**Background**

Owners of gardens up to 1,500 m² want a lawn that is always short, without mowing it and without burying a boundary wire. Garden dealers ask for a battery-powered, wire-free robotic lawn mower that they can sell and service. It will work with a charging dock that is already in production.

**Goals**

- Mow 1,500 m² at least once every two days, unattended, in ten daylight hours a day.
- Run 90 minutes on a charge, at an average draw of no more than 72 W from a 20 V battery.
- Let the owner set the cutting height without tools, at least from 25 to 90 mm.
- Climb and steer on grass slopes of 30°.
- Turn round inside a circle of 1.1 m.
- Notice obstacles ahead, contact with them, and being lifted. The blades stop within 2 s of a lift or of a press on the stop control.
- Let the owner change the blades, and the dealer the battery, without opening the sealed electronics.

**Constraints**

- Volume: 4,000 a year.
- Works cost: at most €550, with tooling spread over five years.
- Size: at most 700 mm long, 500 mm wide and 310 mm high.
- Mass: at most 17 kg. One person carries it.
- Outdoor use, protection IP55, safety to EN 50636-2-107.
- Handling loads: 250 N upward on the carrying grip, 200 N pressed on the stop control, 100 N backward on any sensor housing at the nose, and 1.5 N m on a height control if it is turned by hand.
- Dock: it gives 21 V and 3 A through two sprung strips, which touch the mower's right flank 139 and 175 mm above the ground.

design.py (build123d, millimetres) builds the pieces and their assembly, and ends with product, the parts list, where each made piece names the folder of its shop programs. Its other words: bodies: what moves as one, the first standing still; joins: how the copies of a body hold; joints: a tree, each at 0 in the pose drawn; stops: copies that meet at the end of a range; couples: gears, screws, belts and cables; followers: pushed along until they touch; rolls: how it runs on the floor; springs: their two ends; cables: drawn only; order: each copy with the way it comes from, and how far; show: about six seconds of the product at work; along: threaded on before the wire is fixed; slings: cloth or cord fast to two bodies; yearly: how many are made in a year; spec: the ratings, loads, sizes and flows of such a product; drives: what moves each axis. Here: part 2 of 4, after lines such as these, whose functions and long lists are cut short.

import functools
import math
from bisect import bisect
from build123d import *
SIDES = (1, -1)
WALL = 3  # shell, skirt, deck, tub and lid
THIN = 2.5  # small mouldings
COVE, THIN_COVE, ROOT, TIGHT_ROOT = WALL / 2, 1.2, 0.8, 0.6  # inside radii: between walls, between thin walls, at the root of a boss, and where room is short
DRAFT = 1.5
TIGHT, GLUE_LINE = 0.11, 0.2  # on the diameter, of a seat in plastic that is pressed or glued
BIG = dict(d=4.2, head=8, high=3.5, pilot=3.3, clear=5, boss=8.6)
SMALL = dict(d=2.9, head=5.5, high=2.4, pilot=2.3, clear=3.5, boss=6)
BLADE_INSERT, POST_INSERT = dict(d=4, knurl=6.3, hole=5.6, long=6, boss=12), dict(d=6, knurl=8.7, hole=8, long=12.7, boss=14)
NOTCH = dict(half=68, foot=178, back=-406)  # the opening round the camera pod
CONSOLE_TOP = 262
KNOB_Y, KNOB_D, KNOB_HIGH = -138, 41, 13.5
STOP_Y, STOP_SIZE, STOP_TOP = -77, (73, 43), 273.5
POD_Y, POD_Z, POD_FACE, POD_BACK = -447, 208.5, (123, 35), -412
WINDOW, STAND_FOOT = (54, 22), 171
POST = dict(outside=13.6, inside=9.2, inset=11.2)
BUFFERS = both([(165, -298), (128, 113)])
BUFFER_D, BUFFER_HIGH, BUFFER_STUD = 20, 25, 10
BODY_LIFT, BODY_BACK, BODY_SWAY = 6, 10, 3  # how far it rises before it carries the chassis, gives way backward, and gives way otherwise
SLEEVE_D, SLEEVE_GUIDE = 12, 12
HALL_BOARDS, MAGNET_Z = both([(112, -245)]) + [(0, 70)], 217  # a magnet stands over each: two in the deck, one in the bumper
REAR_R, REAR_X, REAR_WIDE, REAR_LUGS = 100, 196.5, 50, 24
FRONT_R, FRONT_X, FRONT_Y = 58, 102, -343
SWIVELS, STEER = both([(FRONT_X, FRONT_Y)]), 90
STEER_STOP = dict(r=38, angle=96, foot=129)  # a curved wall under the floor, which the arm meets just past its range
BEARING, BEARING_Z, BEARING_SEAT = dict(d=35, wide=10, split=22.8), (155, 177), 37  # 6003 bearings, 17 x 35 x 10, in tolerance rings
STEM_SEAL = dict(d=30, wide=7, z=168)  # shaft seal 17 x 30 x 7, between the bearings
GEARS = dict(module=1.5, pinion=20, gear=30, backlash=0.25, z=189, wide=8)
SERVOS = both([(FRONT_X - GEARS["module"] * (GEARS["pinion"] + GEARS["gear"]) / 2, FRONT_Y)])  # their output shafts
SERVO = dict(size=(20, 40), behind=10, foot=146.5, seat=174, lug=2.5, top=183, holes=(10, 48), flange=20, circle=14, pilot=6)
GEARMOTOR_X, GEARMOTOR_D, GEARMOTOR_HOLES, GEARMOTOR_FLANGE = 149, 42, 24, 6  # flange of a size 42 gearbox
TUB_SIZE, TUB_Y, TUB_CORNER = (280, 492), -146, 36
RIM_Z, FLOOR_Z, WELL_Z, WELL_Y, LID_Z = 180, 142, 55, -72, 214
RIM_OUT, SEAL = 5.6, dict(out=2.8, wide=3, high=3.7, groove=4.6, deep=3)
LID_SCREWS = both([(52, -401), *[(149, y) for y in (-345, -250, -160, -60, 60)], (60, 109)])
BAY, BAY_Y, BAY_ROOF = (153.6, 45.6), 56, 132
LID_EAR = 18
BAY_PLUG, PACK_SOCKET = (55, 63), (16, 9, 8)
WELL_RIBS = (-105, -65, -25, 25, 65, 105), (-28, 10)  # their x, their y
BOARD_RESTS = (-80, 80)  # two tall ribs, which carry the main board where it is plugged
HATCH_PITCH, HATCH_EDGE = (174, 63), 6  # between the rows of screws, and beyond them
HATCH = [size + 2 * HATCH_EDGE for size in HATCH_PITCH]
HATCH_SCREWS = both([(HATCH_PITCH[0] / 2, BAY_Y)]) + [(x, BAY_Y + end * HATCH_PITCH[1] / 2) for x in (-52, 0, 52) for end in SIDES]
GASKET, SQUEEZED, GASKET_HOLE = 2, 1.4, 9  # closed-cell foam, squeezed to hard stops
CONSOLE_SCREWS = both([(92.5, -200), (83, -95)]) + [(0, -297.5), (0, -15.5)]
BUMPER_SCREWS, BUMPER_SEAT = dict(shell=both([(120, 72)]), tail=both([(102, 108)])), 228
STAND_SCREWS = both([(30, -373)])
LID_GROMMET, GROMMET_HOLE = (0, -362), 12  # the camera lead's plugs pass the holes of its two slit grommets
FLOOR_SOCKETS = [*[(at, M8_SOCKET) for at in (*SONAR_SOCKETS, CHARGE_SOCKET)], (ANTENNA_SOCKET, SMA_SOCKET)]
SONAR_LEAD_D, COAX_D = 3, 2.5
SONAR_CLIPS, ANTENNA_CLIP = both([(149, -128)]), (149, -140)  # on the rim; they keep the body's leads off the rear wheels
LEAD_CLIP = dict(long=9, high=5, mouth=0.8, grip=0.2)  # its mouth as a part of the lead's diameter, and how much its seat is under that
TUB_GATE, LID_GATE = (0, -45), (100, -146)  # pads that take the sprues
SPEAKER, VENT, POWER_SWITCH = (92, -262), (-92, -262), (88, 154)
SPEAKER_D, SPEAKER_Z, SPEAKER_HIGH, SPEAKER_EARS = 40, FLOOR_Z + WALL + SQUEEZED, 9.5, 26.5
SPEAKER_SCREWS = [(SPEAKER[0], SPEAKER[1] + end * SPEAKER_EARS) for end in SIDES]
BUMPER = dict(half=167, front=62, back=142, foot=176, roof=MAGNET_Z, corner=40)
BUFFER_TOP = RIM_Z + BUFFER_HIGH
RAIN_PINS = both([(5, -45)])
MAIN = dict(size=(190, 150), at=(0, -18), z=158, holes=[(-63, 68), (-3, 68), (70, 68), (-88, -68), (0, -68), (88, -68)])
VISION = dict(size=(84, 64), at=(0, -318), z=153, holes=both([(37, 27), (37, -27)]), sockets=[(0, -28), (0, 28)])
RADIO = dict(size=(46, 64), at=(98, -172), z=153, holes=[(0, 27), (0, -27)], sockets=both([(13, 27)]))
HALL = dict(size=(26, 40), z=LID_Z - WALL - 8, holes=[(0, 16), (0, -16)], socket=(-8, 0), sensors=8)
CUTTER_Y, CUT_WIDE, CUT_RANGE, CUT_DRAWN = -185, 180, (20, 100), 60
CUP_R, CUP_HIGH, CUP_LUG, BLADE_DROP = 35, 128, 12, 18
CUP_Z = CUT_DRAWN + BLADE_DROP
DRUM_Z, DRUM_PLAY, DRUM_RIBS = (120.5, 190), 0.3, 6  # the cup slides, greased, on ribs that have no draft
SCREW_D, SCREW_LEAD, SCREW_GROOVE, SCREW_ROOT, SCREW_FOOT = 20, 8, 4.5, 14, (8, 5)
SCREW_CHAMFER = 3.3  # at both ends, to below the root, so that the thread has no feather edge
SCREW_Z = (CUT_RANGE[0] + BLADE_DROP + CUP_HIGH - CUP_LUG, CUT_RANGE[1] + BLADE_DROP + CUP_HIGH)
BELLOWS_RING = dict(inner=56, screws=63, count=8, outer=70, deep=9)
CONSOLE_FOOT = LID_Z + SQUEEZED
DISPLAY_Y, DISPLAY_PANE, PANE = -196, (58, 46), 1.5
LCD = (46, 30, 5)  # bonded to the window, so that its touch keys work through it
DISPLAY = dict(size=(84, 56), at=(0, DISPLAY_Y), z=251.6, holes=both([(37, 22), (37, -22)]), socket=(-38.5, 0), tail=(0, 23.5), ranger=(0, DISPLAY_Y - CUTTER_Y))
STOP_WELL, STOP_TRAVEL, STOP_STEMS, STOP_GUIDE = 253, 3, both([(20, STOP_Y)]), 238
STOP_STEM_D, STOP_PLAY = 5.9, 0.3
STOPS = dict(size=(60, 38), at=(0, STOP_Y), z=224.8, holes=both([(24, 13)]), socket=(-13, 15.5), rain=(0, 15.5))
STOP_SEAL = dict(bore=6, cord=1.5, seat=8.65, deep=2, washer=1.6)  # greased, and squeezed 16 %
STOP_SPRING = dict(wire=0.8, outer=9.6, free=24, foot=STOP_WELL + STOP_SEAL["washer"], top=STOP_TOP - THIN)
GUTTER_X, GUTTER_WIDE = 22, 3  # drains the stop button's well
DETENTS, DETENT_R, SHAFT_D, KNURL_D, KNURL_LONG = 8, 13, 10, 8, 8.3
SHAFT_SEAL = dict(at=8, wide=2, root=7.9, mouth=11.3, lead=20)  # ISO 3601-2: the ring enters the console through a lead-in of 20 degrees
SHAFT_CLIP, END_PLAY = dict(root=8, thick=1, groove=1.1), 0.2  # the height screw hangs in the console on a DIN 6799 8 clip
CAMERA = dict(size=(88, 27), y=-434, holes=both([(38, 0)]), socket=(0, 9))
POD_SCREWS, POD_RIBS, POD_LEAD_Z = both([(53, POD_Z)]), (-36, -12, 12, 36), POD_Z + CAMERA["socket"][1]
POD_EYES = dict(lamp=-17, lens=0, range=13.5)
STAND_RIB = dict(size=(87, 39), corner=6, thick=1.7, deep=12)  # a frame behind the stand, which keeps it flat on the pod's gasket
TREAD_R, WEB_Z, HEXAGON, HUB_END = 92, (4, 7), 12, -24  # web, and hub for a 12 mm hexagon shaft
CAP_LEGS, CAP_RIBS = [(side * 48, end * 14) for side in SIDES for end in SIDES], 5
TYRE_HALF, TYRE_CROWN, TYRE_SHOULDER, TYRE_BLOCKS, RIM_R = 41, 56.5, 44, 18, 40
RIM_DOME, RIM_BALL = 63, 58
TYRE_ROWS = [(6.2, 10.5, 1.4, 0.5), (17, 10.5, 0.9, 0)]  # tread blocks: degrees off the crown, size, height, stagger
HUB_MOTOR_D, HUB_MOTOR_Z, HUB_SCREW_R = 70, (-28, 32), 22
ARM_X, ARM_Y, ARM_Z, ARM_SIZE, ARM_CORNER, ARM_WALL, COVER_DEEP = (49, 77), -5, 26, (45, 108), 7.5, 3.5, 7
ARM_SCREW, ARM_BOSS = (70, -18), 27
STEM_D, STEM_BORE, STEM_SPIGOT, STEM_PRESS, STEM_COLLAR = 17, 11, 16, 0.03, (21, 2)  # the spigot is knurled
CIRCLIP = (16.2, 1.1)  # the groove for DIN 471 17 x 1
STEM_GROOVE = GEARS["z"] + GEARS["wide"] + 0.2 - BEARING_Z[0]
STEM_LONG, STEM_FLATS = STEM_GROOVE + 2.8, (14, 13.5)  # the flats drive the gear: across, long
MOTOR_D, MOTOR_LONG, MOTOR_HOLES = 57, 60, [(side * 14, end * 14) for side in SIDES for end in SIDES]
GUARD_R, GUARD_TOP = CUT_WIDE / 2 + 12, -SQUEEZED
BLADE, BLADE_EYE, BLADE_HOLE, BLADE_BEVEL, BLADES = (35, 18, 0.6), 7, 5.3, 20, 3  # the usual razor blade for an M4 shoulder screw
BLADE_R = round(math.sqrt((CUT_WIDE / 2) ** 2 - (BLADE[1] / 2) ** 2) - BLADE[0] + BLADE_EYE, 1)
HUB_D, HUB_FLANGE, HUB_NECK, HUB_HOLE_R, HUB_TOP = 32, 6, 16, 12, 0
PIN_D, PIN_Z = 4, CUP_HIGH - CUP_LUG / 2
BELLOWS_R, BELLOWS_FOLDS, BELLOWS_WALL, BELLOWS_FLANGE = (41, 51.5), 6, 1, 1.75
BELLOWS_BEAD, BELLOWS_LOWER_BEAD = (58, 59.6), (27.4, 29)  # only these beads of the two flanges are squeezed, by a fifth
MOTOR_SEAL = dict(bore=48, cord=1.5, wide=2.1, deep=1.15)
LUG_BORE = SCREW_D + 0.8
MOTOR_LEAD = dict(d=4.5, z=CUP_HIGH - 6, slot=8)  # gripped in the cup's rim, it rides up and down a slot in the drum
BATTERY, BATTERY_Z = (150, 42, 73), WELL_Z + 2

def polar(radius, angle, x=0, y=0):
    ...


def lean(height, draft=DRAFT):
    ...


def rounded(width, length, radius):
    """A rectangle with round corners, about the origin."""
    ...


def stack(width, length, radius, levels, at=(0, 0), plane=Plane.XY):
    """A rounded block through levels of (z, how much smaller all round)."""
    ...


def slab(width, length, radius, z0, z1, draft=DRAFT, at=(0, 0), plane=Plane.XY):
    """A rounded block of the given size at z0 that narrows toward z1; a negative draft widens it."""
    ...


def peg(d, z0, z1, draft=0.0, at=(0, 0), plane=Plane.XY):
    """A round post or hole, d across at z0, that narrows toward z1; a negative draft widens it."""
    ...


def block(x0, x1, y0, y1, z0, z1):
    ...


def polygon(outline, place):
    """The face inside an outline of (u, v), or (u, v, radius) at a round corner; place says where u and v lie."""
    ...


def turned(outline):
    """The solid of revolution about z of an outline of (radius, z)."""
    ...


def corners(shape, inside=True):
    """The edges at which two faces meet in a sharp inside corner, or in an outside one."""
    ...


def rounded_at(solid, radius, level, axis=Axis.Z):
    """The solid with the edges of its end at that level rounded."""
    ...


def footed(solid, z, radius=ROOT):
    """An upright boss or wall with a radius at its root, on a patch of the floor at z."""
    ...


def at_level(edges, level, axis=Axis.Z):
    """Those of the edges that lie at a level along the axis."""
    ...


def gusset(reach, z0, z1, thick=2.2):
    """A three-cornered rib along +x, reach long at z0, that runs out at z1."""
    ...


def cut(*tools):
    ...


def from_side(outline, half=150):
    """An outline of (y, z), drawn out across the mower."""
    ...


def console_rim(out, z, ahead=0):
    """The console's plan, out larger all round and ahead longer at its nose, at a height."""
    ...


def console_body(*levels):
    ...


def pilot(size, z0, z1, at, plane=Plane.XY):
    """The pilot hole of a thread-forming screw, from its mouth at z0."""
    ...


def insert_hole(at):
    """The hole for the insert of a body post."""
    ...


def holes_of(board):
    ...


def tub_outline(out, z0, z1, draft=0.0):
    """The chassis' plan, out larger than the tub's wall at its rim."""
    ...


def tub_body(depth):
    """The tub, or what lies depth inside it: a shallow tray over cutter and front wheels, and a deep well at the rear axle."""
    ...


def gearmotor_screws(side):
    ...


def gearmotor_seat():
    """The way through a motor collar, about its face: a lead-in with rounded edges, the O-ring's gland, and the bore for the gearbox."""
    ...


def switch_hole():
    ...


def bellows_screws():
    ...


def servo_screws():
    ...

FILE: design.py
def post_bracket(x, y):
    """The bracket of a body post with the guide of its sleeve. Those at the front have a fence, which ends the body's travel."""
    corner = (math.copysign(TUB_SIZE[0] / 2 - TUB_CORNER, x), min(y, TUB_Y + TUB_SIZE[1] / 2 - TUB_CORNER))
    place, reach = Pos(x, y) * Rot(0, 0, math.degrees(math.atan2(y - corner[1], x - corner[0]))), math.dist((x, y), corner) - TUB_CORNER + 5
    under, room = RIM_Z - WALL, (BUFFER_D + 2 * BODY_SWAY, BUFFER_D + BODY_SWAY + BODY_BACK)
    with BuildPart() as bracket:
        add([place * slab(reach + 12, 27, 2, RIM_Z, under, 0, (6 - reach / 2, 0)), peg(SLEEVE_D + 5.6, under, RIM_Z - SLEEVE_GUIDE, 1, (x, y))])
        add([place * Pos(-reach, side * 11.4, 0) * gusset(reach + 9, under, FLOOR_Z + 6, 2.4) for side in SIDES])
        if y < 0:
            middle = (x, y + (BODY_BACK - BODY_SWAY) / 2)
            add([slab(room[0] + 2 * WALL + 1, room[1] + 2 * WALL + 1, BUFFER_D / 2 + WALL, RIM_Z, z, 1, middle) for z in (under, BUFFER_TOP)])
            add([Pos(0, 21, 0) * place * Pos(-reach, 0, 0) * gusset(reach + 4, under, FLOOR_Z + 6, 2.4), slab(reach, 12, 0, RIM_Z, under, 0, (x - math.copysign(reach / 2, x), y + 17))])
            cut(rounded_at(slab(*room, BUFFER_D / 2, BUFFER_TOP, RIM_Z, 1, middle), COVE, RIM_Z), peg(4, under, RIM_Z, at=(x, y + 15.5)))  # with a drain
        cut(peg(SLEEVE_D + 0.3, RIM_Z - SLEEVE_GUIDE, RIM_Z, -0.52, (x, y)))
    return bracket.part


def lid_boss(x, y):
    """The boss of a lid screw, outside the seal, with its web to the wall."""
    inward = (-math.copysign(5, x), 0) if abs(x) > 100 else (0, -math.copysign(5, y))
    return peg(BIG["boss"], RIM_Z, RIM_Z - 16, 0.52, (x, y)) + slab(*((12, 2.2) if inward[0] else (2.2, 12)), 0, RIM_Z - 4, RIM_Z - 15, 0.5, (x + inward[0], y + inward[1]))


def lead_clip(x, y, d):
    """Two round-nosed prongs on the rim, between which a lead is pressed into its seat."""
    foot, middle, apart = RIM_Z - LEAD_CLIP["high"], x - math.copysign(1, x), LEAD_CLIP["mouth"] * d + THIN
    seat = peg(d - LEAD_CLIP["grip"], RIM_Z, foot, -0.6, (x, y))
    return [slab(LEAD_CLIP["long"], THIN, 1.1, RIM_Z, foot, 0.6, (middle, y + end * apart / 2)) - seat for end in SIDES]


def tower_rib(long):
    return slab(long, 2.4, 0, FLOOR_Z + WALL - 1, SERVO["seat"] - 1, 0.55, (long / 2, 0))


def steering_stop():
    foot = STEER_STOP["foot"]
    section = [(-2, FLOOR_Z + 1), (5, FLOOR_Z + 1), (5, FLOOR_Z), (3, FLOOR_Z, COVE), (2.8, foot), (0.2, foot), (0, FLOOR_Z, COVE), (-2, FLOOR_Z)]
    return Solid.revolve(polygon(section, lambda u, z: (STEER_STOP["r"] + u, 0, z)), STEER_STOP["angle"], Axis.Z)


def make_tub():
    floor, cutter, screw, drum = FLOOR_Z + WALL, (0, CUTTER_Y), (0, KNOB_Y), 2 * CUP_R + 1
    (low, high), wide, inside = BEARING_Z, BEARING["wide"], tub_body(WALL / 2)
    posts = [(x, y, board["z"], BAY_ROOF + 2 if y > 0 else floor - 1) for board in (MAIN, VISION, RADIO) for x, y in holes_of(board)]
    posts += [(*at, SPEAKER_Z + SPEAKER_HIGH - 1.5, floor - 1) for at in SPEAKER_SCREWS]
    servo_posts = [(*at, SERVO["seat"], floor - 1) for at in servo_screws()]
    with BuildPart() as tub:
        add([tub_body(0), stack(TUB_SIZE[0] + 2 * RIM_OUT, TUB_SIZE[1] + 2 * RIM_OUT, TUB_CORNER + RIM_OUT, [(RIM_Z, 0), (RIM_Z - 5.6, lean(5.6)), (RIM_Z - 6.2, RIM_OUT + 1)], (0, TUB_Y))])
        for side in SIDES:  # gearmotor collars
            add([peg(50, side * GEARMOTOR_X, side * 135, -1, (0, REAR_R), Plane.YZ), *[peg(BIG["boss"], x, side * 135, -1, (y, z), Plane.YZ) for x, y, z in gearmotor_screws(side)]])
        cut(tub_body(WALL))
        add([peg(drum + 6.6, FLOOR_Z + 1, DRUM_Z[0], 0.8, cutter), peg(drum + 7.4, FLOOR_Z + 1, DRUM_Z[1], 0.52, cutter)])
        add(rounded_at(slab(BAY[0] + 2 * WALL, BAY[1] + 2 * WALL, 7, WELL_Z + 1, BAY_ROOF + WALL, 0.7, (0, BAY_Y)), COVE + WALL, BAY_ROOF + WALL))
        add([part for at in SWIVELS for part in (peg(52, FLOOR_Z + 1, low + WALL, 2, at), peg(BEARING_SEAT + 5.8, low, high + wide, 0.6, at))])  # bearing towers
        fillet(corners(tub.part), COVE)
        add([slab(3.4, 56, 0.9, WELL_Z + 1, MAIN["z"], 0.52, (x, WELL_RIBS[1][0] - 25)) & inside for x in BOARD_RESTS] + [peg(SMALL["boss"], top, foot, -0.7, (x, y)) for x, y, top, foot in posts])
        add([(Pos(*at, 0) * Rot(0, 0, a) * tower_rib(60)) & inside for at, out in zip(SWIVELS, (0, 180)) for a in (out - 30, out + 30, -90)])  # the towers are ribbed to the walls
        add([Pos(*at, 0) * Rot(0, 0, 90) * Pos(19, 0, 0) * gusset(28, floor - 1, high + 5, 2.4) for at in SWIVELS])
        fillet(corners(tub.part), ROOT)
        add([post_bracket(*at) - inside for at in BUFFERS])
        fillet(corners(tub.part), TIGHT_ROOT)
        prongs = [prong for at in SONAR_CLIPS for prong in lead_clip(*at, SONAR_LEAD_D)] + lead_clip(*ANTENNA_CLIP, COAX_D)
        add([peg(12, WELL_Z + 1, WELL_Z - SQUEEZED, 10, TUB_GATE), *[lid_boss(*at) for at in LID_SCREWS], *prongs])
        cut(rounded_at(tub_outline(SEAL["out"] + 0.8, RIM_Z, RIM_Z - SEAL["deep"]) - tub_outline(SEAL["out"] + 0.8 - SEAL["groove"], RIM_Z, RIM_Z - SEAL["deep"]), TIGHT_ROOT, RIM_Z - SEAL["deep"]))
        add([slab(2, 205, 0, floor - 1, floor + 9, 0.5, (side * bellows_screws()[0][0], CUTTER_Y)) for side in SIDES] + [slab(274, 2, 0, floor - 1, floor + 9, 0.5, (0, y)) for y in (-228, -112)]
            + [slab(268, 2.2, 0, WELL_Z + 1, WELL_Z + 19, 0.6, (0, y)) for y in WELL_RIBS[1]] + [slab(2.2, 100, 0, WELL_Z + 2, WELL_Z + 19, 0.6, (x, -18)) for x in WELL_RIBS[0]]
            + [footed(peg(BIG["boss"] + 0.4, WELL_Z + 2, WELL_Z + 15, 0.52, at), WELL_Z + WALL) for at in HATCH_SCREWS] + [peg(BIG["boss"], WELL_Z + 1, WELL_Z - SQUEEZED, at=at) for at in HATCH_SCREWS])
        for at, (x, y), out in zip(SWIVELS, SERVOS, (0, 180)):  # a servo's cradle is ribbed to each tower
            tower, cradle, seal_top = Pos(*at, 0), (x, y + SERVO["behind"]), STEM_SEAL["z"] + STEM_SEAL["wide"]
            add([tower * Rot(0, 0, out + 180) * tower_rib(27), footed(slab(*[size + 5.4 for size in SERVO["size"]], 3, floor - 1, SERVO["seat"] - 1, 0.55, cradle), floor, THIN_COVE)]
                + [tower * Rot(0, 0, out + 180 - STEER_STOP["angle"] / 2) * steering_stop()])
            cut(rounded_at(peg(46, FLOOR_Z - 1, low, 2, at), COVE, low), *[peg(BEARING_SEAT - TIGHT, z, z + wide, at=at) for z in BEARING_Z], peg(STEM_SEAL["d"] - TIGHT, low, seal_top, at=at), peg(STEM_SEAL["d"] - 3, low, high, at=at),
                peg(BEARING_SEAT + 0.7, low, low + 0.8, 30, at), peg(BEARING_SEAT + 0.7, high + wide, high + wide - 0.8, 30, at), peg(STEM_SEAL["d"] + 0.9, low + wide, low + wide + 2, 15, at),  # lead-ins
                rounded_at(slab(*[size + 0.3 for size in SERVO["size"]], 1.5, floor, SERVO["seat"], -0.55, cradle), THIN_COVE, floor))
        lead_slot = rounded_at(slab(12, MOTOR_LEAD["slot"], 0, SCREW_Z[0], DRUM_Z[1] + 1, -0.8, (-CUP_R - 2, CUTTER_Y)), COVE, SCREW_Z[0])
        cut(slab(27, 26, 0, floor, DRUM_Z[1] + 1, -0.8, (0, KNOB_Y - 3)), lead_slot)  # slots for the cup's lug and for the motor's lead
        add([footed(ring, floor) for ring in (peg(26.4, floor - 1, SCREW_Z[0], 1, screw) - peg(21, floor - 1, SCREW_Z[0], -1, screw), peg(13, floor - 1, SCREW_Z[0] - 1, 1, screw))]  # lower stop of the cup, and the guide of the screw's foot
            + [peg(SPEAKER_D + 5, floor - 1, floor + 3, 1, SPEAKER) - peg(SPEAKER_D + 0.6, floor, floor + 3, at=SPEAKER)]
            + [peg(SMALL["boss"] + 0.3, floor - 1, floor + 10, 1, at) for at in bellows_screws()] + [peg(SMALL["boss"], floor - 1, FLOOR_Z - SQUEEZED, at=at) for at in bellows_screws()]
            + [peg(SMALL["boss"], top, foot, -0.7, (x, y)) for x, y, top, foot in servo_posts])
        cut(*[pilot(SMALL, top, max(foot + 0.6, top - 16), (x, y)) for x, y, top, foot in posts + servo_posts], *[pilot(SMALL, FLOOR_Z - SQUEEZED, floor + 8, at) for at in bellows_screws()])
        guides = [Pos(*cutter) * Rot(0, 0, 360 / DRUM_RIBS * k + 90) * slab(6, 4.4, 0, DRUM_Z[0] - 1, DRUM_Z[1] + 1, 0.52, (CUP_R + 1, 0)) for k in range(DRUM_RIBS)]
        cut(peg(drum, DRUM_Z[0], DRUM_Z[1] + 1, -0.52, cutter) - guides, peg(2 * CUP_R + DRUM_PLAY, *DRUM_Z, at=cutter), peg(SCREW_FOOT[0] + 0.3, floor, SCREW_Z[0] + 1, at=screw),
            *[peg(socket["barrel"] + 0.2, FLOOR_Z, floor, at=at) for at, socket in FLOOR_SOCKETS],
            rounded_at(slab(*BAY, 4, WELL_Z - 0.1, BAY_ROOF, 0.7, (0, BAY_Y)), COVE, BAY_ROOF), slab(PACK_SOCKET[0] + 0.4, PACK_SOCKET[1] + 0.4, 2, BAY_ROOF - 1, BAY_ROOF + 5, 0, BAY_PLUG), peg(12, FLOOR_Z - 1, floor + 1, at=VENT), switch_hole(),
            *[peg(4, FLOOR_Z - 1, floor + 1, at=polar(r, 360 / n * k, *SPEAKER)) for r, n in ((0, 1), (7, 6), (14, 12)) for k in range(n)],
            *[pilot(BIG, RIM_Z, RIM_Z - 14, at) for at in LID_SCREWS], *[pilot(BIG, WELL_Z - SQUEEZED, WELL_Z + 12.8, at) for at in HATCH_SCREWS])
        for side in SIDES:
            cut(outward(side, GEARMOTOR_X, 0, REAR_R) * gearmotor_seat(), *[pilot(BIG, x, x - side * 11.2, (y, z), Plane.YZ) for x, y, z in gearmotor_screws(side)])
    return tub.part


def make_lid_seal():
    foot = RIM_Z - SEAL["deep"]
    with BuildPart() as seal:
        add(tub_outline(SEAL["out"], foot, foot + SEAL["high"]))
        cut(tub_outline(SEAL["out"] - SEAL["wide"], foot, foot + SEAL["high"]))
    return seal.part


def lid_body(depth, foot):
    less = 2.6 + depth
    body = stack(*TUB_SIZE, TUB_CORNER, [(foot, less), (LID_Z - 7 - 0.4 * depth, less + 0.8), (LID_Z - depth, less + 7.5 - 0.6 * depth)], (0, TUB_Y))
    return body.fillet(2 * WALL - depth, corners(body, inside=False).filter_by_position(Axis.Z, foot + 1, LID_Z))


def hall_screws():
    return [(x + u, y + v) for x, y in HALL_BOARDS for u, v in HALL["holes"]]


def make_lid():
    top, under, bosses = RIM_Z + WALL, LID_Z - WALL, CONSOLE_SCREWS + STAND_SCREWS
    with BuildPart() as lid:
        add([tub_outline(RIM_OUT, RIM_Z, top), lid_body(0, RIM_Z + 1), tub_outline(-3.4, RIM_Z + 1, RIM_Z - 4, 3)])  # the lip centres it in the tub
        fillet(at_level(corners(lid.part), top), COVE)
        add(peg(10, LID_Z - 1, LID_Z + SQUEEZED, 10, LID_GATE))
        for x, y in LID_SCREWS:  # each ear hangs between two gussets
            ear = Pos(x, y) * Rot(0, 0, (90 - math.copysign(90, x)) if abs(x) > 100 else math.copysign(90, y))
            add([ear * slab(18, LID_EAR + 1, 2, RIM_Z, top, 0, (-3.5, 0)), *[ear * Pos(-14.2, side * (LID_EAR / 2 - 1.1), 0) * gusset(18.5, top - 0.5, top + 18) for side in SIDES]])
        cut(lid_body(WALL, RIM_Z - 5))
        add([peg(BIG["boss"] + 0.3, LID_Z + SQUEEZED, LID_Z - 15, 0.52, at) for at in bosses] + [peg(SMALL["boss"], HALL["z"], under + 1, -0.7, at) for at in hall_screws()])
        fillet(at_level(corners(lid.part), under), ROOT)
        add(console_body((6.3, under - 8), (6.5, under + 1)))  # stiffens the gasket's seat
        cut(console_body((4.2, under - 9), (4, under), (4, LID_Z + 1)))
        add([slab(long, 2, 0, under + 1, under - 8, 0.5, (0, y)) for long, y in ((170, -325), (264, 15))])
        cut(*[pilot(BIG, LID_Z + SQUEEZED, LID_Z - 12.8, at) for at in bosses], *[pilot(SMALL, HALL["z"], under + 0.8, at) for at in hall_screws()])
        cut(*[peg(BIG["clear"], RIM_Z, top, at=at) for at in LID_SCREWS], peg(GROMMET_HOLE, under, LID_Z, at=LID_GROMMET))
    return lid.part


def make_battery_hatch():
    top = WELL_Z - SQUEEZED
    with BuildPart() as hatch:
        with BuildSketch(Plane((0, BAY_Y, top - WALL))):
            RectangleRounded(*HATCH, 10)
            with Locations(*[(x, y - BAY_Y) for x, y in HATCH_SCREWS]):
                Circle(BIG["clear"] / 2, mode=Mode.SUBTRACT)
        extrude(amount=WALL)
        add(slab(BAY[0] - 2, BAY[1] - 2, 3.5, top, BATTERY_Z, 2, (0, BAY_Y)) - slab(BAY[0] - 7, BAY[1] - 7, 1.5, top, BATTERY_Z, -2, (0, BAY_Y)))  # carries the pack
        add([slab(2, BAY[1] - 4, 0, top, BATTERY_Z, 1, (x, BAY_Y)) for x in (-45, -15, 15, 45)])
    return hatch.part


def make_hatch_gasket():
    with BuildPart() as gasket:
        with BuildSketch():
            RectangleRounded(*HATCH_PITCH, 6)
            RectangleRounded(BAY[0] + 1, BAY[1] + 1, 4, mode=Mode.SUBTRACT)
            with Locations(*[(x, y - BAY_Y) for x, y in HATCH_SCREWS]):
                Circle(GASKET_HOLE / 2, mode=Mode.SUBTRACT)
        extrude(amount=GASKET)
    return gasket.part


def bumper_body(depth):
    top, length = BUMPER["roof"] + WALL - depth, 200
    levels = [(BUMPER["foot"] - depth, depth), (194, 0.8 + depth), (204, 4 + depth), (212 - 0.6 * depth, 9.5 + 0.8 * depth), (top, 18 + 0.4 * depth)]
    return stack(2 * BUMPER["half"], length, BUMPER["corner"], levels, (0, BUMPER["back"] - length / 2))


def make_rear_bumper():
    """The rear bumper, which is also the carrying grip. It floats with the body, so that a bump or a lift shifts its magnet."""
    under, top, magnet = BUMPER["roof"], BUMPER["roof"] + WALL, HALL_BOARDS[2]
    screws = BUMPER_SCREWS["shell"] + BUMPER_SCREWS["tail"]
    with BuildPart() as bumper:
        add(bumper_body(0) - rounded_at(bumper_body(WALL), 2 * COVE, under))
        cut(from_side([(BUMPER["front"] - 2, 160), (BUMPER["front"], 230), (-90, 230), (-90, 160)], 200))
        ribs = [slab(2, 40, 0, under + 1, BUFFER_TOP + 1, 0.5, (x, 123)) for x in (-75, -25, 25, 75)]
        ribs += [slab(*size, 0, under + 1, BUFFER_TOP + 1, 0.5, (x + math.copysign(u, x), y + v)) for x, y in BUFFERS[2:] for size, u, v in (((2, 30), 0, 15), ((40, 2), 20, 0))]
        add([rib & bumper_body(WALL / 2) for rib in ribs] + [peg(POST_INSERT["boss"], BUFFER_TOP, under + 1, -0.52, at) for at in BUFFERS[2:]])
        add([peg(POST["outside"], BUMPER_SEAT, top - 1, -1, at) for at in screws] + [peg(14, top + THIN, top - 1, -1, magnet)])
        fillet(at_level(corners(bumper.part), top), ROOT)
        cut(*[peg(POST["inside"], BUMPER_SEAT - WALL, under, -1, at) for at in screws], *[peg(BIG["clear"], under, BUMPER_SEAT, at=at) for at in screws])
        cut(*[insert_hole(at) for at in BUFFERS[2:]], peg(10 + GLUE_LINE, MAGNET_Z, MAGNET_Z + 3, at=magnet))
    return bumper.part


def console_shape(depth):
    return console_body((8 - depth, CONSOLE_FOOT - depth), (7 - depth, 250 - 0.3 * depth), (1.4 - 0.7 * depth, 260.4 - 0.75 * depth), (-1.2 - 0.3 * depth, CONSOLE_TOP - depth))

def make_console():
    under, knob = CONSOLE_TOP - WALL, (0, KNOB_Y)
    well = (STOP_SIZE[0] + 1.4, STOP_SIZE[1] + 1.4)
    with BuildPart() as console:
        add([console_shape(0), console_body((13, CONSOLE_FOOT), (13, CONSOLE_FOOT + WALL)), *[peg(14, CONSOLE_FOOT, CONSOLE_FOOT + WALL, at=at) for at in CONSOLE_SCREWS]])
        cut(console_shape(WALL))
        add([peg(SMALL["boss"], DISPLAY["z"], under + 1, -0.52, at) for at in holes_of(DISPLAY)])
        add(slab(well[0] + 5, well[1] + 5, 11, under + 1, STOP_WELL - THIN, 1, (0, STOP_Y)))
        add([peg(11.5, STOP_WELL - 1, STOP_GUIDE, 0.6, at) for at in STOP_STEMS] + [peg(SMALL["boss"], STOPS["z"], STOP_WELL - 1, -0.52, at) for at in holes_of(STOPS)])
        ribs = [slab(180, 2, 0, under + 1, SCREW_Z[1] + END_PLAY, 0.5, (0, KNOB_Y + end * 5.8)) for end in SIDES]  # they take the screw's thrust
        add([rib & console_shape(WALL / 2) for rib in [*ribs, slab(GUTTER_WIDE + 5.6, 32, 0, under + 1, STOP_WELL - WALL, 1, (GUTTER_X, STOP_Y + 37))]])
        add([peg(15.6, SCREW_Z[1] + END_PLAY, under + 1, -0.52, knob), peg(8, CONSOLE_TOP - 11, under + 1, -0.52, (0, KNOB_Y + DETENT_R))])
        add([slab(6.5, 2.2, 0, SCREW_Z[1], under + 1, -0.5, (side * 10.4, KNOB_Y)) for side in SIDES])  # upper stop of the cup
        add([peg(7.6, under - 5, under + 1, -0.52, at) for at in RAIN_PINS])
        cut(*[peg(4 + GLUE_LINE, under - 6, CONSOLE_TOP, at=at) for at in RAIN_PINS])
        cut(slab(*well, 8.7, STOP_WELL, CONSOLE_TOP + 1, -1, (0, STOP_Y)), *[peg(STOP_STEM_D + STOP_PLAY, STOP_GUIDE, STOP_WELL + 1, -0.52, at) for at in STOP_STEMS])
        cut(slab(GUTTER_WIDE, 40, 0, STOP_WELL - 0.5, CONSOLE_TOP + 1, -1, (GUTTER_X, STOP_Y + 41.5)))
        cut(*[peg(STOP_SEAL["seat"], STOP_WELL - STOP_SEAL["deep"], STOP_WELL, at=at) for at in STOP_STEMS])  # O-ring seats, closed by the washers under the springs
        cut(peg(SHAFT_D + 0.2, SCREW_Z[1], 265, -0.52, knob), peg(4 - TIGHT, CONSOLE_TOP - 9, CONSOLE_TOP, at=(0, KNOB_Y + DETENT_R)))
        cut(peg(SHAFT_SEAL["mouth"], SCREW_Z[1] + END_PLAY, SCREW_Z[1] + 2, SHAFT_SEAL["lead"], knob))
        cut(slab(*DISPLAY_PANE, 12, CONSOLE_TOP - PANE, CONSOLE_TOP + 1, 0, (0, DISPLAY_Y)), slab(LCD[0] + 2, LCD[1] + 2, 4, under - 1, CONSOLE_TOP, 0, (0, DISPLAY_Y)))
        cut(*[pilot(SMALL, STOPS["z"], STOPS["z"] + 20, at) for at in holes_of(STOPS)], *[pilot(SMALL, DISPLAY["z"], under + 1.1, at) for at in holes_of(DISPLAY)])
        cut(*[peg(BIG["clear"], CONSOLE_FOOT, CONSOLE_FOOT + WALL, at=at) for at in CONSOLE_SCREWS])
    return console.part


def make_console_gasket():
    with BuildPart() as gasket:
        with BuildSketch():
            add(Face(console_rim(12, 0), [console_rim(5, 0)]))
            with Locations(*CONSOLE_SCREWS):
                Circle(9)
                Circle(GASKET_HOLE / 2, mode=Mode.SUBTRACT)
        extrude(amount=GASKET, dir=(0, 0, 1))
    return gasket.part


def make_display_window():
    with BuildPart() as pane:
        with BuildSketch():
            RectangleRounded(DISPLAY_PANE[0] - 0.9, DISPLAY_PANE[1] - 0.9, 11.6)
        extrude(amount=PANE)
    return pane.part


def make_knob():
    """About the middle of its lower rim. A click of the detent is 1 mm of cutting height."""
    r, top, bore = KNOB_D / 2, KNOB_HIGH - 0.5, (KNURL_D - TIGHT) / 2  # pressed onto the screw's knurl
    with BuildPart() as knob:
        add(turned([(0, top), (r - 2.4, top), (r - 0.9, top - 0.6), (r - 0.3, top - 2), (r, 0), (r - THIN, 0), (r - THIN - 0.2, top - THIN), (DETENT_R + 1.5, top - THIN), (DETENT_R + 1.3, 0), (DETENT_R - 1.3, 0), (DETENT_R - 1.5, top - THIN), (6.9, top - THIN), (6.7, 2.5), (bore + 0.4, 2.5), (bore + 0.05, 3.4), (bore, top - THIN), (0, top - THIN)]))
        cut(*[Rot(0, 0, 10 * k) * peg(1.5, 1.5, top + 1, -2, (r + 0.25, 0)) for k in range(36)])  # ribs
        notch = Solid.extrude(Face(Wire.make_polygon([(-1.4, DETENT_R - 2, -0.1), (1.4, DETENT_R - 2, -0.1), (0, DETENT_R - 2, 0.7)])), (0, 4, 0))
        cut(*[Rot(0, 0, 360 / DETENTS * k) * notch for k in range(DETENTS)])
    return knob.part


def make_stop_button():
    foot, at = STOP_WELL + STOP_TRAVEL, (0, STOP_Y)
    with BuildPart() as button:
        add(stack(*STOP_SIZE, 8, [(foot, 0), (STOP_TOP - 2.5, 0.5), (STOP_TOP - 0.7, 1.3), (STOP_TOP, 3)], at))
        cut(slab(STOP_SIZE[0] - 4.6, STOP_SIZE[1] - 4.6, 5.7, foot, STOP_TOP - THIN, 2, at))
        fillet(corners(button.part), THIN_COVE)
        add([peg(STOP_STEM_D, STOP_GUIDE, STOP_TOP - 1, -0.52, at) for at in STOP_STEMS])
        fillet(corners(button.part), THIN_COVE / 2)  # inside the springs
        cut(*[pilot(SMALL, STOP_GUIDE, STOP_GUIDE + 20, at) for at in STOP_STEMS])
    return button.part


def make_stop_spring():
    with BuildPart() as spring:
        with BuildSketch():
            Circle(STOP_SPRING["outer"] / 2)
            Circle(STOP_SPRING["outer"] / 2 - STOP_SPRING["wire"], mode=Mode.SUBTRACT)
        extrude(amount=STOP_SPRING["top"] - STOP_SPRING["foot"])
    return spring.part


def stadium(size, levels, z=POD_Z):
    """An oval block across the pod, through levels of (y, how much smaller all round)."""
    return stack(*size, size[1] / 2 - 0.3, [(-y, less) for y, less in levels], (0, z), Plane.XZ)


def make_pod_housing():
    face, rim = POD_Y + 1.2 + 2, POD_BACK - SQUEEZED
    with BuildPart() as pod:
        add(stadium(POD_FACE, [(POD_Y, 1.4), (POD_Y + 1.6, 0), (POD_Y + 12, -1.7), (rim - 2, -2.97), (rim, -3)]))
        cut(stadium(POD_FACE, [(POD_Y - 1, 3), (POD_Y + 1.2, 3)]), stadium(POD_FACE, [(face, 2.4), (POD_Y + 12, 0.8), (rim, -0.5)]))
        add([peg(SMALL["boss"], -POD_BACK, 1 - face, -0.52, at, Plane.XZ) for at in POD_SCREWS] + [peg(SMALL["boss"], -CAMERA["y"], 1 - face, -0.52, (x, POD_Z), Plane.XZ) for x, _ in CAMERA["holes"]])
        fillet(at_level(corners(pod.part), face, Axis.Y), THIN_COVE)
        rib = Solid.make_loft([Pos(0, (low + high) / 2, -y) * rounded(wide, high - low, 0) for y, wide, low, high in ((face - 0.5, 2, 13.9, 16.6), (rim, 1.4, 14.3, 19))]) + slab(1.4, 2.8, 0, -rim, -POD_BACK, 0, (0, 15.7))
        add([Plane.XZ.location * Pos(x, POD_Z) * Rot(0, 0, turn) * rib for x in POD_RIBS for turn in (0, 180)])  # they stop on the stand, inside the gasket
        cut(*[pilot(SMALL, -POD_BACK, -POD_BACK + 22, at, Plane.XZ) for at in POD_SCREWS], *[pilot(SMALL, -CAMERA["y"], -face, (x, POD_Z), Plane.XZ) for x, _ in CAMERA["holes"]])
        with BuildSketch(Plane.XZ.offset(-face)):
            with Locations((POD_EYES["lens"], POD_Z)):
                Circle(6)
            with Locations((POD_EYES["range"], POD_Z)):
                Circle(4)
            with Locations((POD_EYES["lamp"], POD_Z)):
                RectangleRounded(5.4, 5.4, 0.6)
        extrude(amount=4, mode=Mode.SUBTRACT)
    return pod.part


def make_pod_gasket():
    with BuildPart() as gasket:
        with BuildSketch():
            SlotOverall(POD_FACE[0] + 6, POD_FACE[1] + 6)
            SlotOverall(POD_FACE[0] - 0.4, POD_FACE[1] - 0.4, mode=Mode.SUBTRACT)
        extrude(amount=GASKET)
    return gasket.part


def make_pod_bezel():
    with BuildPart() as bezel:
        with BuildSketch():
            SlotOverall(POD_FACE[0] - 6.9, POD_FACE[1] - 6.9)
            SlotOverall(WINDOW[0] + 0.8, WINDOW[1] + 0.8, mode=Mode.SUBTRACT)
        extrude(amount=1.5)
    return bezel.part


def make_camera_window():
    with BuildPart() as pane:
        with BuildSketch():
            SlotOverall(*WINDOW)
        extrude(amount=1.5)
        with BuildSketch(Plane.XY.offset(1.5)):  # score line between lamp and lens
            with Locations((-12, 0)):
                Rectangle(1, WINDOW[1] + 2)
        extrude(amount=-0.4, mode=Mode.SUBTRACT)
    return pane.part


def pod_chin(depth):
    """The chin under the pod, or what lies depth inside it."""
    back, foot = POD_BACK + THIN, STAND_FOOT
    line = [(x - math.copysign(depth, x) * bool(x), y + depth, 0) for x, y in ((-45, POD_BACK + 1), (-44, POD_Y + 8), (0, POD_Y + 2), (44, POD_Y + 8), (45, POD_BACK + 1))]
    rim = Wire([Edge.make_line(*line[:2]), Edge.make_three_point_arc(*line[1:4]), Edge.make_line(*line[3:]), Edge.make_line(line[4], line[0])])
    return Solid.extrude(Face(rim), (0, 0, 200)) & from_side([(back + 2, foot + 1 + depth), (POD_Y, foot + 1.8 + depth), (POD_Y, 186.6 - depth), (back + 2, 187 - depth)])


def stand_rib():
    (wide, high), corner, thick, deep = (STAND_RIB[size] for size in ("size", "corner", "thick", "deep"))
    root = -POD_BACK - THIN
    outside, inside = (slab(wide - 2 * less, high - 2 * less, corner - less, root, root - deep, draft, (0, POD_Z), Plane.XZ) for less, draft in ((0, 0.52), (thick, -0.52)))
    return outside - inside


def make_pod_stand():
    """Closes the pod behind, fills the opening round it, and is screwed to the lid's flange and top."""
    back, seat, foot = POD_BACK + THIN, RIM_Z + WALL, STAND_FOOT
    half, hollow = NOTCH["half"] + 3, pod_chin(THIN)
    with BuildPart() as stand:
        add([slab(2 * half, 48, 14, -POD_BACK, -back, 0, (0, foot + 24), Plane.XZ), stadium(POD_FACE, [(POD_BACK, -3), (back, -3)])])
        add([slab(13, THIN, 0.4, -back, -y - 5, 0.5, (x, seat + THIN / 2), Plane.XZ) for x, y in LID_SCREWS[:2]])
        add([slab(14, WALL + 2 * lean(y - back, 0.5), 0.6, -back, -y - 6, 0.5, (x, CONSOLE_FOOT + WALL / 2), Plane.XZ) for x, y in STAND_SCREWS])
        fillet(at_level(corners(stand.part), back, Axis.Y), THIN_COVE)
        tray = slab(2 * half, 80, 14, -POD_BACK, -POD_BACK + 46, 1.2, (0, foot + 40), Plane.XZ)
        tray -= rounded_at(slab(2 * half - 5.4, 80, 11.5, -POD_BACK, -POD_BACK + 46, -0.5, (0, foot + 43.2), Plane.XZ), THIN_COVE, POD_BACK, Axis.Y)
        add(tray & from_side([(POD_BACK + 1, foot - 1), (POD_BACK - 35, foot - 1), (POD_BACK - 33, foot + 7), (POD_BACK - 16, foot + 27), (POD_BACK + 1, foot + 34)]))
        add(pod_chin(0))
        fillet(corners(stand.part).filter_by_position(Axis.X, -50, 50), ROOT)  # round the chin
        add(stand_rib())
        cut(hollow.fillet(THIN_COVE, corners(hollow, inside=False).filter_by_position(Axis.Y, POD_Y, POD_BACK)))
        cut(*[block(x - BIG["clear"] / 2, x + BIG["clear"] / 2, y - 2.6, y + 8, seat - 1, seat + 4) for x, y in LID_SCREWS[:2]], *[peg(BIG["clear"], LID_Z, LID_Z + 6, at=at) for at in STAND_SCREWS])
        cut(*[peg(SMALL["clear"], -POD_BACK, -back, at=at, plane=Plane.XZ) for at in POD_SCREWS], peg(GROMMET_HOLE, -POD_BACK, -back, at=(0, POD_LEAD_Z), plane=Plane.XZ))
    return stand.part


def lug(start):
    """One tread lug, from the middle of the wheel to its side."""
    sections = []
    for z, less in ((0, 0), (REAR_WIDE / 2 - 2, 0.4), (REAR_WIDE / 2, 0.9)):
        tip = REAR_R - 1.2 * less - (1.5 if less > 0.5 else 0)
        sections.append(Wire.make_polygon([(TREAD_R - 1.5, -3.3 + less, z * start), (tip, -1.9 + less, z * start), (tip, 1.9 - less, z * start), (TREAD_R - 1.5, 3.3 - less, z * start)]))
    return Solid.make_loft(sections, ruled=True)


def make_rear_wheel():
    half, (low, high) = REAR_WIDE / 2, WEB_Z
    with BuildPart() as wheel:
        add(turned([(3.3, low), (3.3, high), (79, high, COVE), (79.4, half), (TREAD_R - 0.5, half), (TREAD_R, 0), (TREAD_R - 0.5, -half), (TREAD_R - 2.7, -half),
                    (TREAD_R - 3.3, half - WALL, COVE), (82.4, half - WALL, COVE), (82, low, COVE + WALL), (10.6, low, COVE), (10.2, HUB_END), (3.3, HUB_END)]))
        add([Rot(0, 0, 360 / REAR_LUGS * (k + (side < 0) / 2)) * lug(side) for side in SIDES for k in range(REAR_LUGS)])
        spoke = slab(81, 2.4, 0, half - 2, -19, 0.55, (49.5, 0)) - block(0, 81, -2, 2, high - 0.5, half)
        add([Rot(0, 0, 30 * k + 90 / REAR_LUGS) * spoke for k in range(12)])
        with BuildSketch(Plane.XY.offset(HUB_END)):
            RegularPolygon(HEXAGON / 2 + 0.28, 6, major_radius=False)
        extrude(amount=low - HUB_END, taper=0.52, mode=Mode.SUBTRACT)
        with BuildSketch(Plane.XY.offset(low)):  # windows for the cap's legs
            with Locations(*[(x - math.copysign(1.55, x), y) for x, y in CAP_LEGS]):
                Rectangle(3.3, 7.6)
        extrude(amount=high - low, mode=Mode.SUBTRACT)
    return wheel.part


def cap_dish(depth):
    """All that lies more than depth behind the cap's dish and dimple."""
    with BuildPart() as dish:
        with BuildSketch(Plane.XZ):
            with BuildLine():
                RadiusArc((0, 19 - depth), (27.5, 24.2 - depth), -75)
                Line((27.5, 24.2 - depth), (30, 25.5 - depth))
                ThreePointArc((30, 25.5 - depth), (54, 22.6 - depth), (78.5, 16.6 - depth))
                Polyline((78.5, 16.6 - depth), (78.5, -10), (0, -10), (0, 19 - depth))
            make_face()
        revolve(axis=Axis.Z)
    return dish.part


def cap_catch(side):
    """The notch of the legs on one side, in which the wheel's web lies; its 60 degree ramp holds about 20 N a leg, and lets the cap be prised off."""
    x, (low, high) = CAP_LEGS[0][0], WEB_Z
    outline = [(x, high + 0.3), (x, low), (x + 1.2, low - 0.7), (130, low - 0.7), (130, high + 0.3)]
    return Solid.extrude(Face(Wire.make_polygon([(side * u, -30, z) for u, z in outline])), (0, 60, 0))


def make_wheel_cap():
    face = REAR_WIDE / 2
    with BuildPart() as cap:
        add(turned([(0, 14), (78.2, 14), (78.8, face + 1), (82.2, face + 1), (82.2, face + 2), (81.2, face + 2.8), (0, face + 2.8)]))
        cut(cap_dish(2.2), turned([(0, 15.2), (75.6, 15.2), (76.4, face + 1.8), (77.4, face + 2.8), (0, face + 2.8)]) - cap_dish(0))
        fillet(corners(cap.part), 1)
        rib = Solid.make_loft([Pos(65, 0, 16) * rounded(24, 3, 0), Pos(69.5, 0, 24.5) * rounded(15, 1.8, 0)]) - cap_dish(1)
        add([Rot(0, 0, 360 / CAP_RIBS * k) * rib for k in range(CAP_RIBS)])
        for x, y in CAP_LEGS:
            leg = Solid.make_loft([Pos(x - math.copysign(less / 2 + 0.5, x), y, z) * rounded(2.4 - less + z / 50, 6.6 + z / 50, 0) for z, less in ((0, 1.1), (3.2, 0), (26, 0))], ruled=True)
            add(leg & cap_dish(1))
        cut(*[cap_catch(side) for side in SIDES])
    return cap.part


def make_trim_ring():
    with BuildPart() as ring:
        add(turned([(79.3, 0), (87.6, 0), (87.58, 1.4), (86.5, 2.3), (83.5, 2.3), (82.6, 1.6), (82.5, 1), (79.8, 1), (79.3, 0.5)]))
    return ring.part


def tyre_body():
    with BuildPart() as barrel:
        with BuildSketch(Plane.XZ):
            with BuildLine():
                ThreePointArc((TYRE_SHOULDER, -TYRE_HALF), (TYRE_CROWN, 0), (TYRE_SHOULDER, TYRE_HALF))
                Polyline((TYRE_SHOULDER, TYRE_HALF), (0, TYRE_HALF), (0, -TYRE_HALF), (TYRE_SHOULDER, -TYRE_HALF))
            make_face()
        revolve(axis=Axis.Z)
    return barrel.part


def rim_seat(play):
    """The barrel, with the radius at its shoulder."""
    r = RIM_R + 0.4 + play
    return turned([(0, -TYRE_HALF - 0.5), (r + 2, -TYRE_HALF - 0.5), (r + 2, -TYRE_HALF), (r, -TYRE_HALF, COVE), (r - lean(2 * TYRE_HALF, 0.52), TYRE_HALF), (0, TYRE_HALF)])


def make_front_tyre():
    fall = TYRE_CROWN - TYRE_SHOULDER
    camber = (TYRE_HALF**2 + fall**2) / (2 * fall)
    with BuildPart() as tyre:
        add(tyre_body())
        for angle, size, high, turn in TYRE_ROWS:
            pad = slab(size + 2, size + 2, 3.2, camber - 1.5, camber + high, 20, plane=Plane.YZ)
            add([Rot(0, 0, 360 / TYRE_BLOCKS * (k + turn)) * Pos(TYRE_CROWN - camber, 0, 0) * Rot(0, side * angle, 0) * pad for side in SIDES for k in range(TYRE_BLOCKS)])
        cut(rim_seat(0.05))
    return tyre.part


def rim_dome(depth):
    """The ball-shaped inner side of a front wheel, or what lies depth under it."""
    ball = Pos(0, 0, RIM_BALL - RIM_DOME) * Solid.make_sphere(RIM_BALL - depth)
    return ball & peg(2 * TYRE_SHOULDER - 1 - 4.4 * depth, -TYRE_HALF, -RIM_DOME - 1, 1)


def hub_screws():
    return [polar(HUB_SCREW_R, 120 * k + 60) for k in range(3)]


def make_front_rim():
    seat = HUB_MOTOR_Z[0]
    with BuildPart() as rim:
        add([rim_seat(0), rim_dome(0)])
        cut(rim_dome(WALL), peg(2 * RIM_R - 6.2, -TYRE_HALF, TYRE_HALF, -0.52))
        add([peg(13.5, seat, -64, -1, at) & (rim_dome(WALL / 2) + peg(70, -TYRE_HALF - 1, 0)) for at in hub_screws()])
        fillet(corners(rim.part), COVE)
        add([Rot(0, 0, 60 * k + 30) * slab(3.4, 2, 0, -TYRE_HALF - 7.5, seat + 10, 0.52, (HUB_MOTOR_D / 2 + 1.6, 0)) for k in range(6)])  # centre the motor
        cut(*[peg(8.8, seat - WALL, -65, -1, at) for at in hub_screws()], *[peg(4.5, seat - WALL, seat, at=at) for at in hub_screws()])
    return rim.part


def arm_screw_holes(end):
    """The counterbored hole for a cover screw in the arm's front or rear wall."""
    half = ARM_SIZE[0] / 2
    return Pos(0, ARM_Y, 0) * (peg(SMALL["clear"], end * (half - 5), end * 80, at=ARM_SCREW, plane=Plane.XZ) + peg(7.6, end * (half - 1.8), end * 80, -2, ARM_SCREW, Plane.XZ))


def arm_beam(depth):
    """The hollow beam over the tyre."""
    inner, outer = depth - ARM_BOSS / 2 - 3.5, ARM_X[1]
    return Solid.make_loft([Plane.YZ.location * Pos(y, 70, x) * rounded(wide - 2 * depth, high - 2 * depth, 5 - depth * 0.8) for x, y, wide, high in ((inner, -1, ARM_BOSS + 6, 15.4), (outer, ARM_Y, ARM_SIZE[0] - 1.6, 19.4))], ruled=True)


def stem_seat():
    return BEARING_Z[0] - STEM_COLLAR[1] - FRONT_R


def arm_blank():
    """The left arm as cast, with the seat for its stem cored small."""
    inner, outer = ARM_X
    with BuildPart() as arm:
        add([slab(*ARM_SIZE, ARM_CORNER, outer, inner, DRAFT, (ARM_Y, ARM_Z), Plane.YZ), arm_beam(0), peg(ARM_BOSS, stem_seat(), 76, -2)])
        cut(slab(ARM_SIZE[0] - 6, ARM_SIZE[1] - 6, ARM_CORNER - 2.5, outer, inner + ARM_WALL, 2.5, (ARM_Y, ARM_Z), Plane.YZ), arm_beam(WALL))
        cut(peg(12.3, inner - 1, inner + 5, plane=Plane.YZ) & block(0, 90, -10, 10, -5.1, 5.1), peg(STEM_D - 0.8, stem_seat(), 72, 2), *[arm_screw_holes(end) for end in SIDES])
    return arm.part


def make_left_arm():
    with BuildPart() as arm:
        add(arm_blank())
        cut(peg(STEM_D, stem_seat(), 72))
    return arm.part


def make_right_arm():
    with BuildPart() as arm:
        add(mirror(make_left_arm(), Plane.YZ, mode=Mode.PRIVATE))
    return arm.part


def make_arm_cover():
    outer, middle = ARM_X[1], (0, ARM_Z)
    half = ARM_SIZE[0] / 2 - 3.9
    with BuildPart() as cover:
        add(stack(*ARM_SIZE, ARM_CORNER, [(outer, 0), (outer + 1.5, 0.03), (outer + 3.6, 0.7), (outer + 5.8, 2.8), (outer + COVER_DEEP, 5.5)], middle, Plane.YZ))
        cut(stack(*ARM_SIZE, ARM_CORNER, [(outer, 2.3), (outer + 2.7, 2.8), (outer + COVER_DEEP - 2.3, 5.5)], middle, Plane.YZ))
        add([slab(6.5, 5.8, 1, ARM_SCREW[0] - 3.6, outer + 5.2, -0.5, (end * (half - 2.95), ARM_SCREW[1]), Plane.YZ) for end in SIDES])
        add([slab(2, 10, 0.5, outer - 4, outer + 5.2, -0.5, (end * (half - 0.8), 52), Plane.YZ) for end in SIDES])  # locating tongues
        cut(peg(SMALL["pilot"], -30, 30, at=ARM_SCREW, plane=Plane.XZ))
    return cover.part


def stem_flats(z0, z1, play=0):
    """What the two flats take off the stem."""
    return [block(side * (STEM_FLATS[0] + play) / 2, side * STEM_D, -STEM_D, STEM_D, z0, z1) for side in SIDES]


def gear_outline(teeth, turn=0):
    """Involute teeth of 20 degrees, each thinner by half the backlash."""
    pitch = GEARS["module"] * teeth / 2
    root, base, tip = pitch - 1.25 * GEARS["module"], pitch * math.cos(math.radians(20)), pitch + GEARS["module"]
    involute = lambda r: math.sqrt(max((r / base) ** 2 - 1, 0)) - math.acos(min(base / r, 1))
    half = lambda r: math.degrees((math.pi * GEARS["module"] - GEARS["backlash"]) / 4 / pitch + involute(pitch) - involute(r))
    radii, edges = [base + (tip - base) * (k / 4) ** 2 for k in range(5)], []
    for middle in (turn + 360 / teeth * k for k in range(teeth)):
        for side in SIDES:
            edges += [Edge.make_line(polar(root, middle + side * half(base)), polar(base, middle + side * half(base))), Edge.make_spline([polar(r, middle + side * half(r)) for r in radii])]
        edges += [Edge.make_three_point_arc(*[polar(tip, middle + k * half(tip)) for k in (-1, 0, 1)])]
        edges += [Edge.make_three_point_arc(*[polar(root, middle + 180 / teeth + k * (180 / teeth - half(base))) for k in (-1, 0, 1)])]
    return Face(Wire(edges))


def make_steering_gear():
    """About the lower face of its teeth; its hub stands on the upper bearing."""
    wide, foot = GEARS["wide"], BEARING_Z[1] + BEARING["wide"] - GEARS["z"]
    with BuildPart() as gear:
        extrude(gear_outline(GEARS["gear"]), wide, dir=(0, 0, 1))
        cut(peg(35.4, 0, wide - WALL, 1))
        add(peg(BEARING["split"] - 0.4, foot, wide - 1, -1))
        cut(peg(STEM_D + 0.1, foot, wide) - stem_flats(foot, wide, 0.1), peg(STEM_D + 0.9, foot, foot + 0.6, 40) - stem_flats(foot, wide, 0.1))
    return gear.part


def pinion_screws():
    return [polar(SERVO["circle"] / 2, 90 * k + 45) for k in range(4)]


def make_steering_pinion():
    """About the face that is screwed to the servo's flange."""
    with BuildPart() as pinion:
        extrude(gear_outline(GEARS["pinion"], 180 / GEARS["pinion"]), GEARS["wide"], dir=(0, 0, 1))
        cut(peg(20.6, WALL, GEARS["wide"], -1), peg(SERVO["pilot"] + 0.1, 0, WALL), *[peg(3.4, 0, WALL, at=at) for at in pinion_screws()])
    return pinion.part


def make_swivel_stem():
    """About the top of its collar."""
    r, bore, seat, collar, under, groove = STEM_D / 2, STEM_BORE / 2, (STEM_D + STEM_PRESS) / 2, STEM_COLLAR[0] / 2, -STEM_COLLAR[1], CIRCLIP[0] / 2
    foot = under - STEM_SPIGOT
    with BuildPart() as stem:
        add(turned([(bore + 0.5, foot), (r - 0.5, foot), (seat, foot + 0.5 + seat - r), (seat, under), (collar, under), (collar, 0), (r, 0), (r, STEM_GROOVE), (groove, STEM_GROOVE), (groove, STEM_GROOVE + CIRCLIP[1]),
                    (r, STEM_GROOVE + CIRCLIP[1]), (r, STEM_LONG - 0.5), (r - 0.5, STEM_LONG), (bore + 0.5, STEM_LONG), (bore, STEM_LONG - 0.5), (bore, foot + 0.5)]))
        cut(*stem_flats(STEM_LONG - STEM_FLATS[1], STEM_LONG))
    return stem.part


def motor_lead_seat():
    """A keyhole along x with a flared mouth, into which the motor's lead is pressed from above."""
    d, z = MOTOR_LEAD["d"], MOTOR_LEAD["z"]
    neck = LEAD_CLIP["mouth"] * d / 2
    flank = [(neck, z), (neck, CUP_HIGH - 2), (neck + 1.5, CUP_HIGH + 1)]
    return peg(d - LEAD_CLIP["grip"], -6, 6, at=(0, z), plane=Plane.YZ) + from_side(flank + [(-y, high) for y, high in flank[::-1]], 6)


def make_motor_cup():
    lug, foot = (0, KNOB_Y - CUTTER_Y), CUP_HIGH - CUP_LUG
    keel = Solid.extrude(Face(Wire.make_polygon([(0, 0, foot), (20, 0, foot + lean(20, 0.6)), (20, 0, 200), (-20, 0, 200), (-20, 0, foot + lean(20, 0.6))])), (0, 70, 0))
    with BuildPart() as cup:
        add([turned([(0, 0), (CUP_R - 1, 0), (CUP_R, 1), (CUP_R, CUP_HIGH), (0, CUP_HIGH)]), peg(SCREW_D + 7, foot, CUP_HIGH, at=lug) & keel, peg(8.6, 11, 19.5, 1, (lug[1], PIN_Z), Plane.YZ)])
        cut(peg(2 * CUP_R - 7.2, WALL, CUP_HIGH, -0.5), peg(LUG_BORE, foot, CUP_HIGH, -0.55, lug), peg(PIN_D + GLUE_LINE / 2, 0, 20, at=(lug[1], PIN_Z), plane=Plane.YZ), peg(PIN_D + 0.7, 19.5, 18.8, 30, (lug[1], PIN_Z), Plane.YZ))
        cut(peg(22.2, 0, WALL), *[peg(4.5, 0, WALL, at=at) for at in MOTOR_HOLES])
        ring = MOTOR_SEAL["bore"] + MOTOR_SEAL["cord"]
        cut(make_ring(ring - MOTOR_SEAL["wide"], ring + MOTOR_SEAL["wide"], WALL - MOTOR_SEAL["deep"], WALL))  # groove for the motor's O-ring
        cut(Pos(-CUP_R, 0, 0) * motor_lead_seat())
    return cup.part


def make_height_screw():
    """About the foot of its thread: right-handed, one square groove in which the cup's pin runs."""
    long, r = SCREW_Z[1] - SCREW_Z[0], SCREW_D / 2
    top = CONSOLE_TOP + KNOB_HIGH - THIN - SCREW_Z[0]
    seal, root, shaft, knurl, pivot, foot = long + SHAFT_SEAL["at"], SHAFT_SEAL["root"] / 2, SHAFT_D / 2, KNURL_D / 2, SCREW_FOOT[0] / 2, -SCREW_FOOT[1]
    clip, neck = CONSOLE_TOP + SHAFT_CLIP["thick"] - SCREW_Z[0], SHAFT_CLIP["root"] / 2
    with BuildPart() as screw:
        add(turned([(0, foot), (pivot - 0.5, foot), (pivot, foot + 0.5), (pivot, 0), (r - SCREW_CHAMFER, 0), (r, SCREW_CHAMFER), (r, long - SCREW_CHAMFER), (r - SCREW_CHAMFER, long), (shaft, long),
                    (shaft, seal), (root, seal), (root, seal + SHAFT_SEAL["wide"]), (shaft, seal + SHAFT_SEAL["wide"]),
                    (shaft, clip - SHAFT_CLIP["groove"]), (neck, clip - SHAFT_CLIP["groove"]), (neck, clip), (shaft, clip), (shaft, top - KNURL_LONG - 0.5), (shaft - 0.5, top - KNURL_LONG), (knurl, top - KNURL_LONG), (knurl, top - 0.5), (knurl - 0.5, top), (0, top)]))
        section = Face(Wire.make_polygon([(SCREW_ROOT / 2, 0, -SCREW_GROOVE / 2), (r + 0.5, 0, -SCREW_GROOVE / 2), (r + 0.5, 0, SCREW_GROOVE / 2), (SCREW_ROOT / 2, 0, SCREW_GROOVE / 2)]))
        turn = Solid.sweep(section, Edge.make_helix(SCREW_LEAD, SCREW_LEAD, r), is_frenet=True)
        for k in range(-1, math.ceil(long / SCREW_LEAD)):
            cut(Pos(0, 0, groove_start() + k * SCREW_LEAD) * Rot(0, 0, 90) * turn)
    return screw.part


def groove_start():
    """The height at which the groove passes +y; a quarter turn lower it meets the pin."""
    return (CUP_Z + PIN_Z - SCREW_Z[0] + SCREW_LEAD / 4) % SCREW_LEAD


def make_blade_guard():
    top, lip = GUARD_TOP, -BLADE_DROP - 3
    with BuildPart() as guard:
        add(turned([(9, 0), (27, 0), (27, top), (80, top), (GUARD_R - 4, top - 5), (GUARD_R - 0.6, top - 9), (GUARD_R, lip), (GUARD_R - THIN, lip), (GUARD_R - THIN - 0.6, top - 10), (GUARD_R - 5.4, top - 7.3), (79.6, top - 2.7), (9, top - 2.7)]))
        add(peg(22, 0, 1.5, 2) - peg(18, 0, 1.5))  # centres it in the cup
        add([Rot(0, 0, 30 * k + 15) * slab(21, 2, 0, top - 0.5, top + 0.8, 1, (69, 0)) for k in range(12)])
        cut(*[peg(4.5, -6, 1, at=at) for at in MOTOR_HOLES])
    return guard.part


def make_bellows():
    """From its lower flange, between cup and guard, up to its flange under the tub."""
    (inner, outer), (bead, edge), (mouth, heel) = BELLOWS_R, BELLOWS_BEAD, BELLOWS_LOWER_BEAD
    top = FLOOR_Z - SQUEEZED - CUP_Z - GUARD_TOP
    steps = 2 * BELLOWS_FOLDS
    folds = [((outer, inner)[k % 2 == 0], BELLOWS_FLANGE + (top - BELLOWS_FLANGE) * k / steps) for k in range(steps + 1)]
    shift = BELLOWS_WALL * math.hypot(outer - inner, folds[1][1] - folds[0][1]) / (folds[1][1] - folds[0][1])
    with BuildPart() as bellows:
        add(turned([(mouth, 0), (inner + shift, 0), *[(r + shift, z) for r, z in folds], (edge, top), (edge, top + BELLOWS_FLANGE), (bead, top + BELLOWS_FLANGE), (bead, top + SQUEEZED), (inner, top + SQUEEZED), *folds[::-1],
                    (inner, BELLOWS_WALL), (heel, BELLOWS_WALL), (heel, BELLOWS_FLANGE), (mouth, BELLOWS_FLANGE)]))
    return bellows.part


def make_bellows_ring():
    """A channel, open downward, about the face that clamps the bellows."""
    inner, outer, deep = (BELLOWS_RING[size] for size in ("inner", "outer", "deep"))
    with BuildPart() as ring:
        add(turned([(inner, 0), (outer, 0), (outer - 0.2, -deep), (outer - 2, -deep), (outer - 2.3, -THIN, THIN_COVE), (inner + 2.3, -THIN, THIN_COVE), (inner + 2, -deep), (inner + 0.2, -deep)]))
        cut(*[peg(SMALL["clear"], -THIN, 0, at=(x, y - CUTTER_Y)) for x, y in bellows_screws()])
    return ring.part


def make_speaker_gasket():
    with BuildPart() as gasket:
        with BuildSketch():
            Circle(SPEAKER_D / 2)
            Circle(SPEAKER_D / 2 - 3.5, mode=Mode.SUBTRACT)
        extrude(amount=GASKET)
    return gasket.part


def disc_screws():
    return [polar(HUB_HOLE_R, 120 * k + 60) for k in range(3)]


def blade_pivots():
    return [Rot(0, 0, 360 / BLADES * k + 30) * Pos(BLADE_R, 0, 0) for k in range(BLADES)]
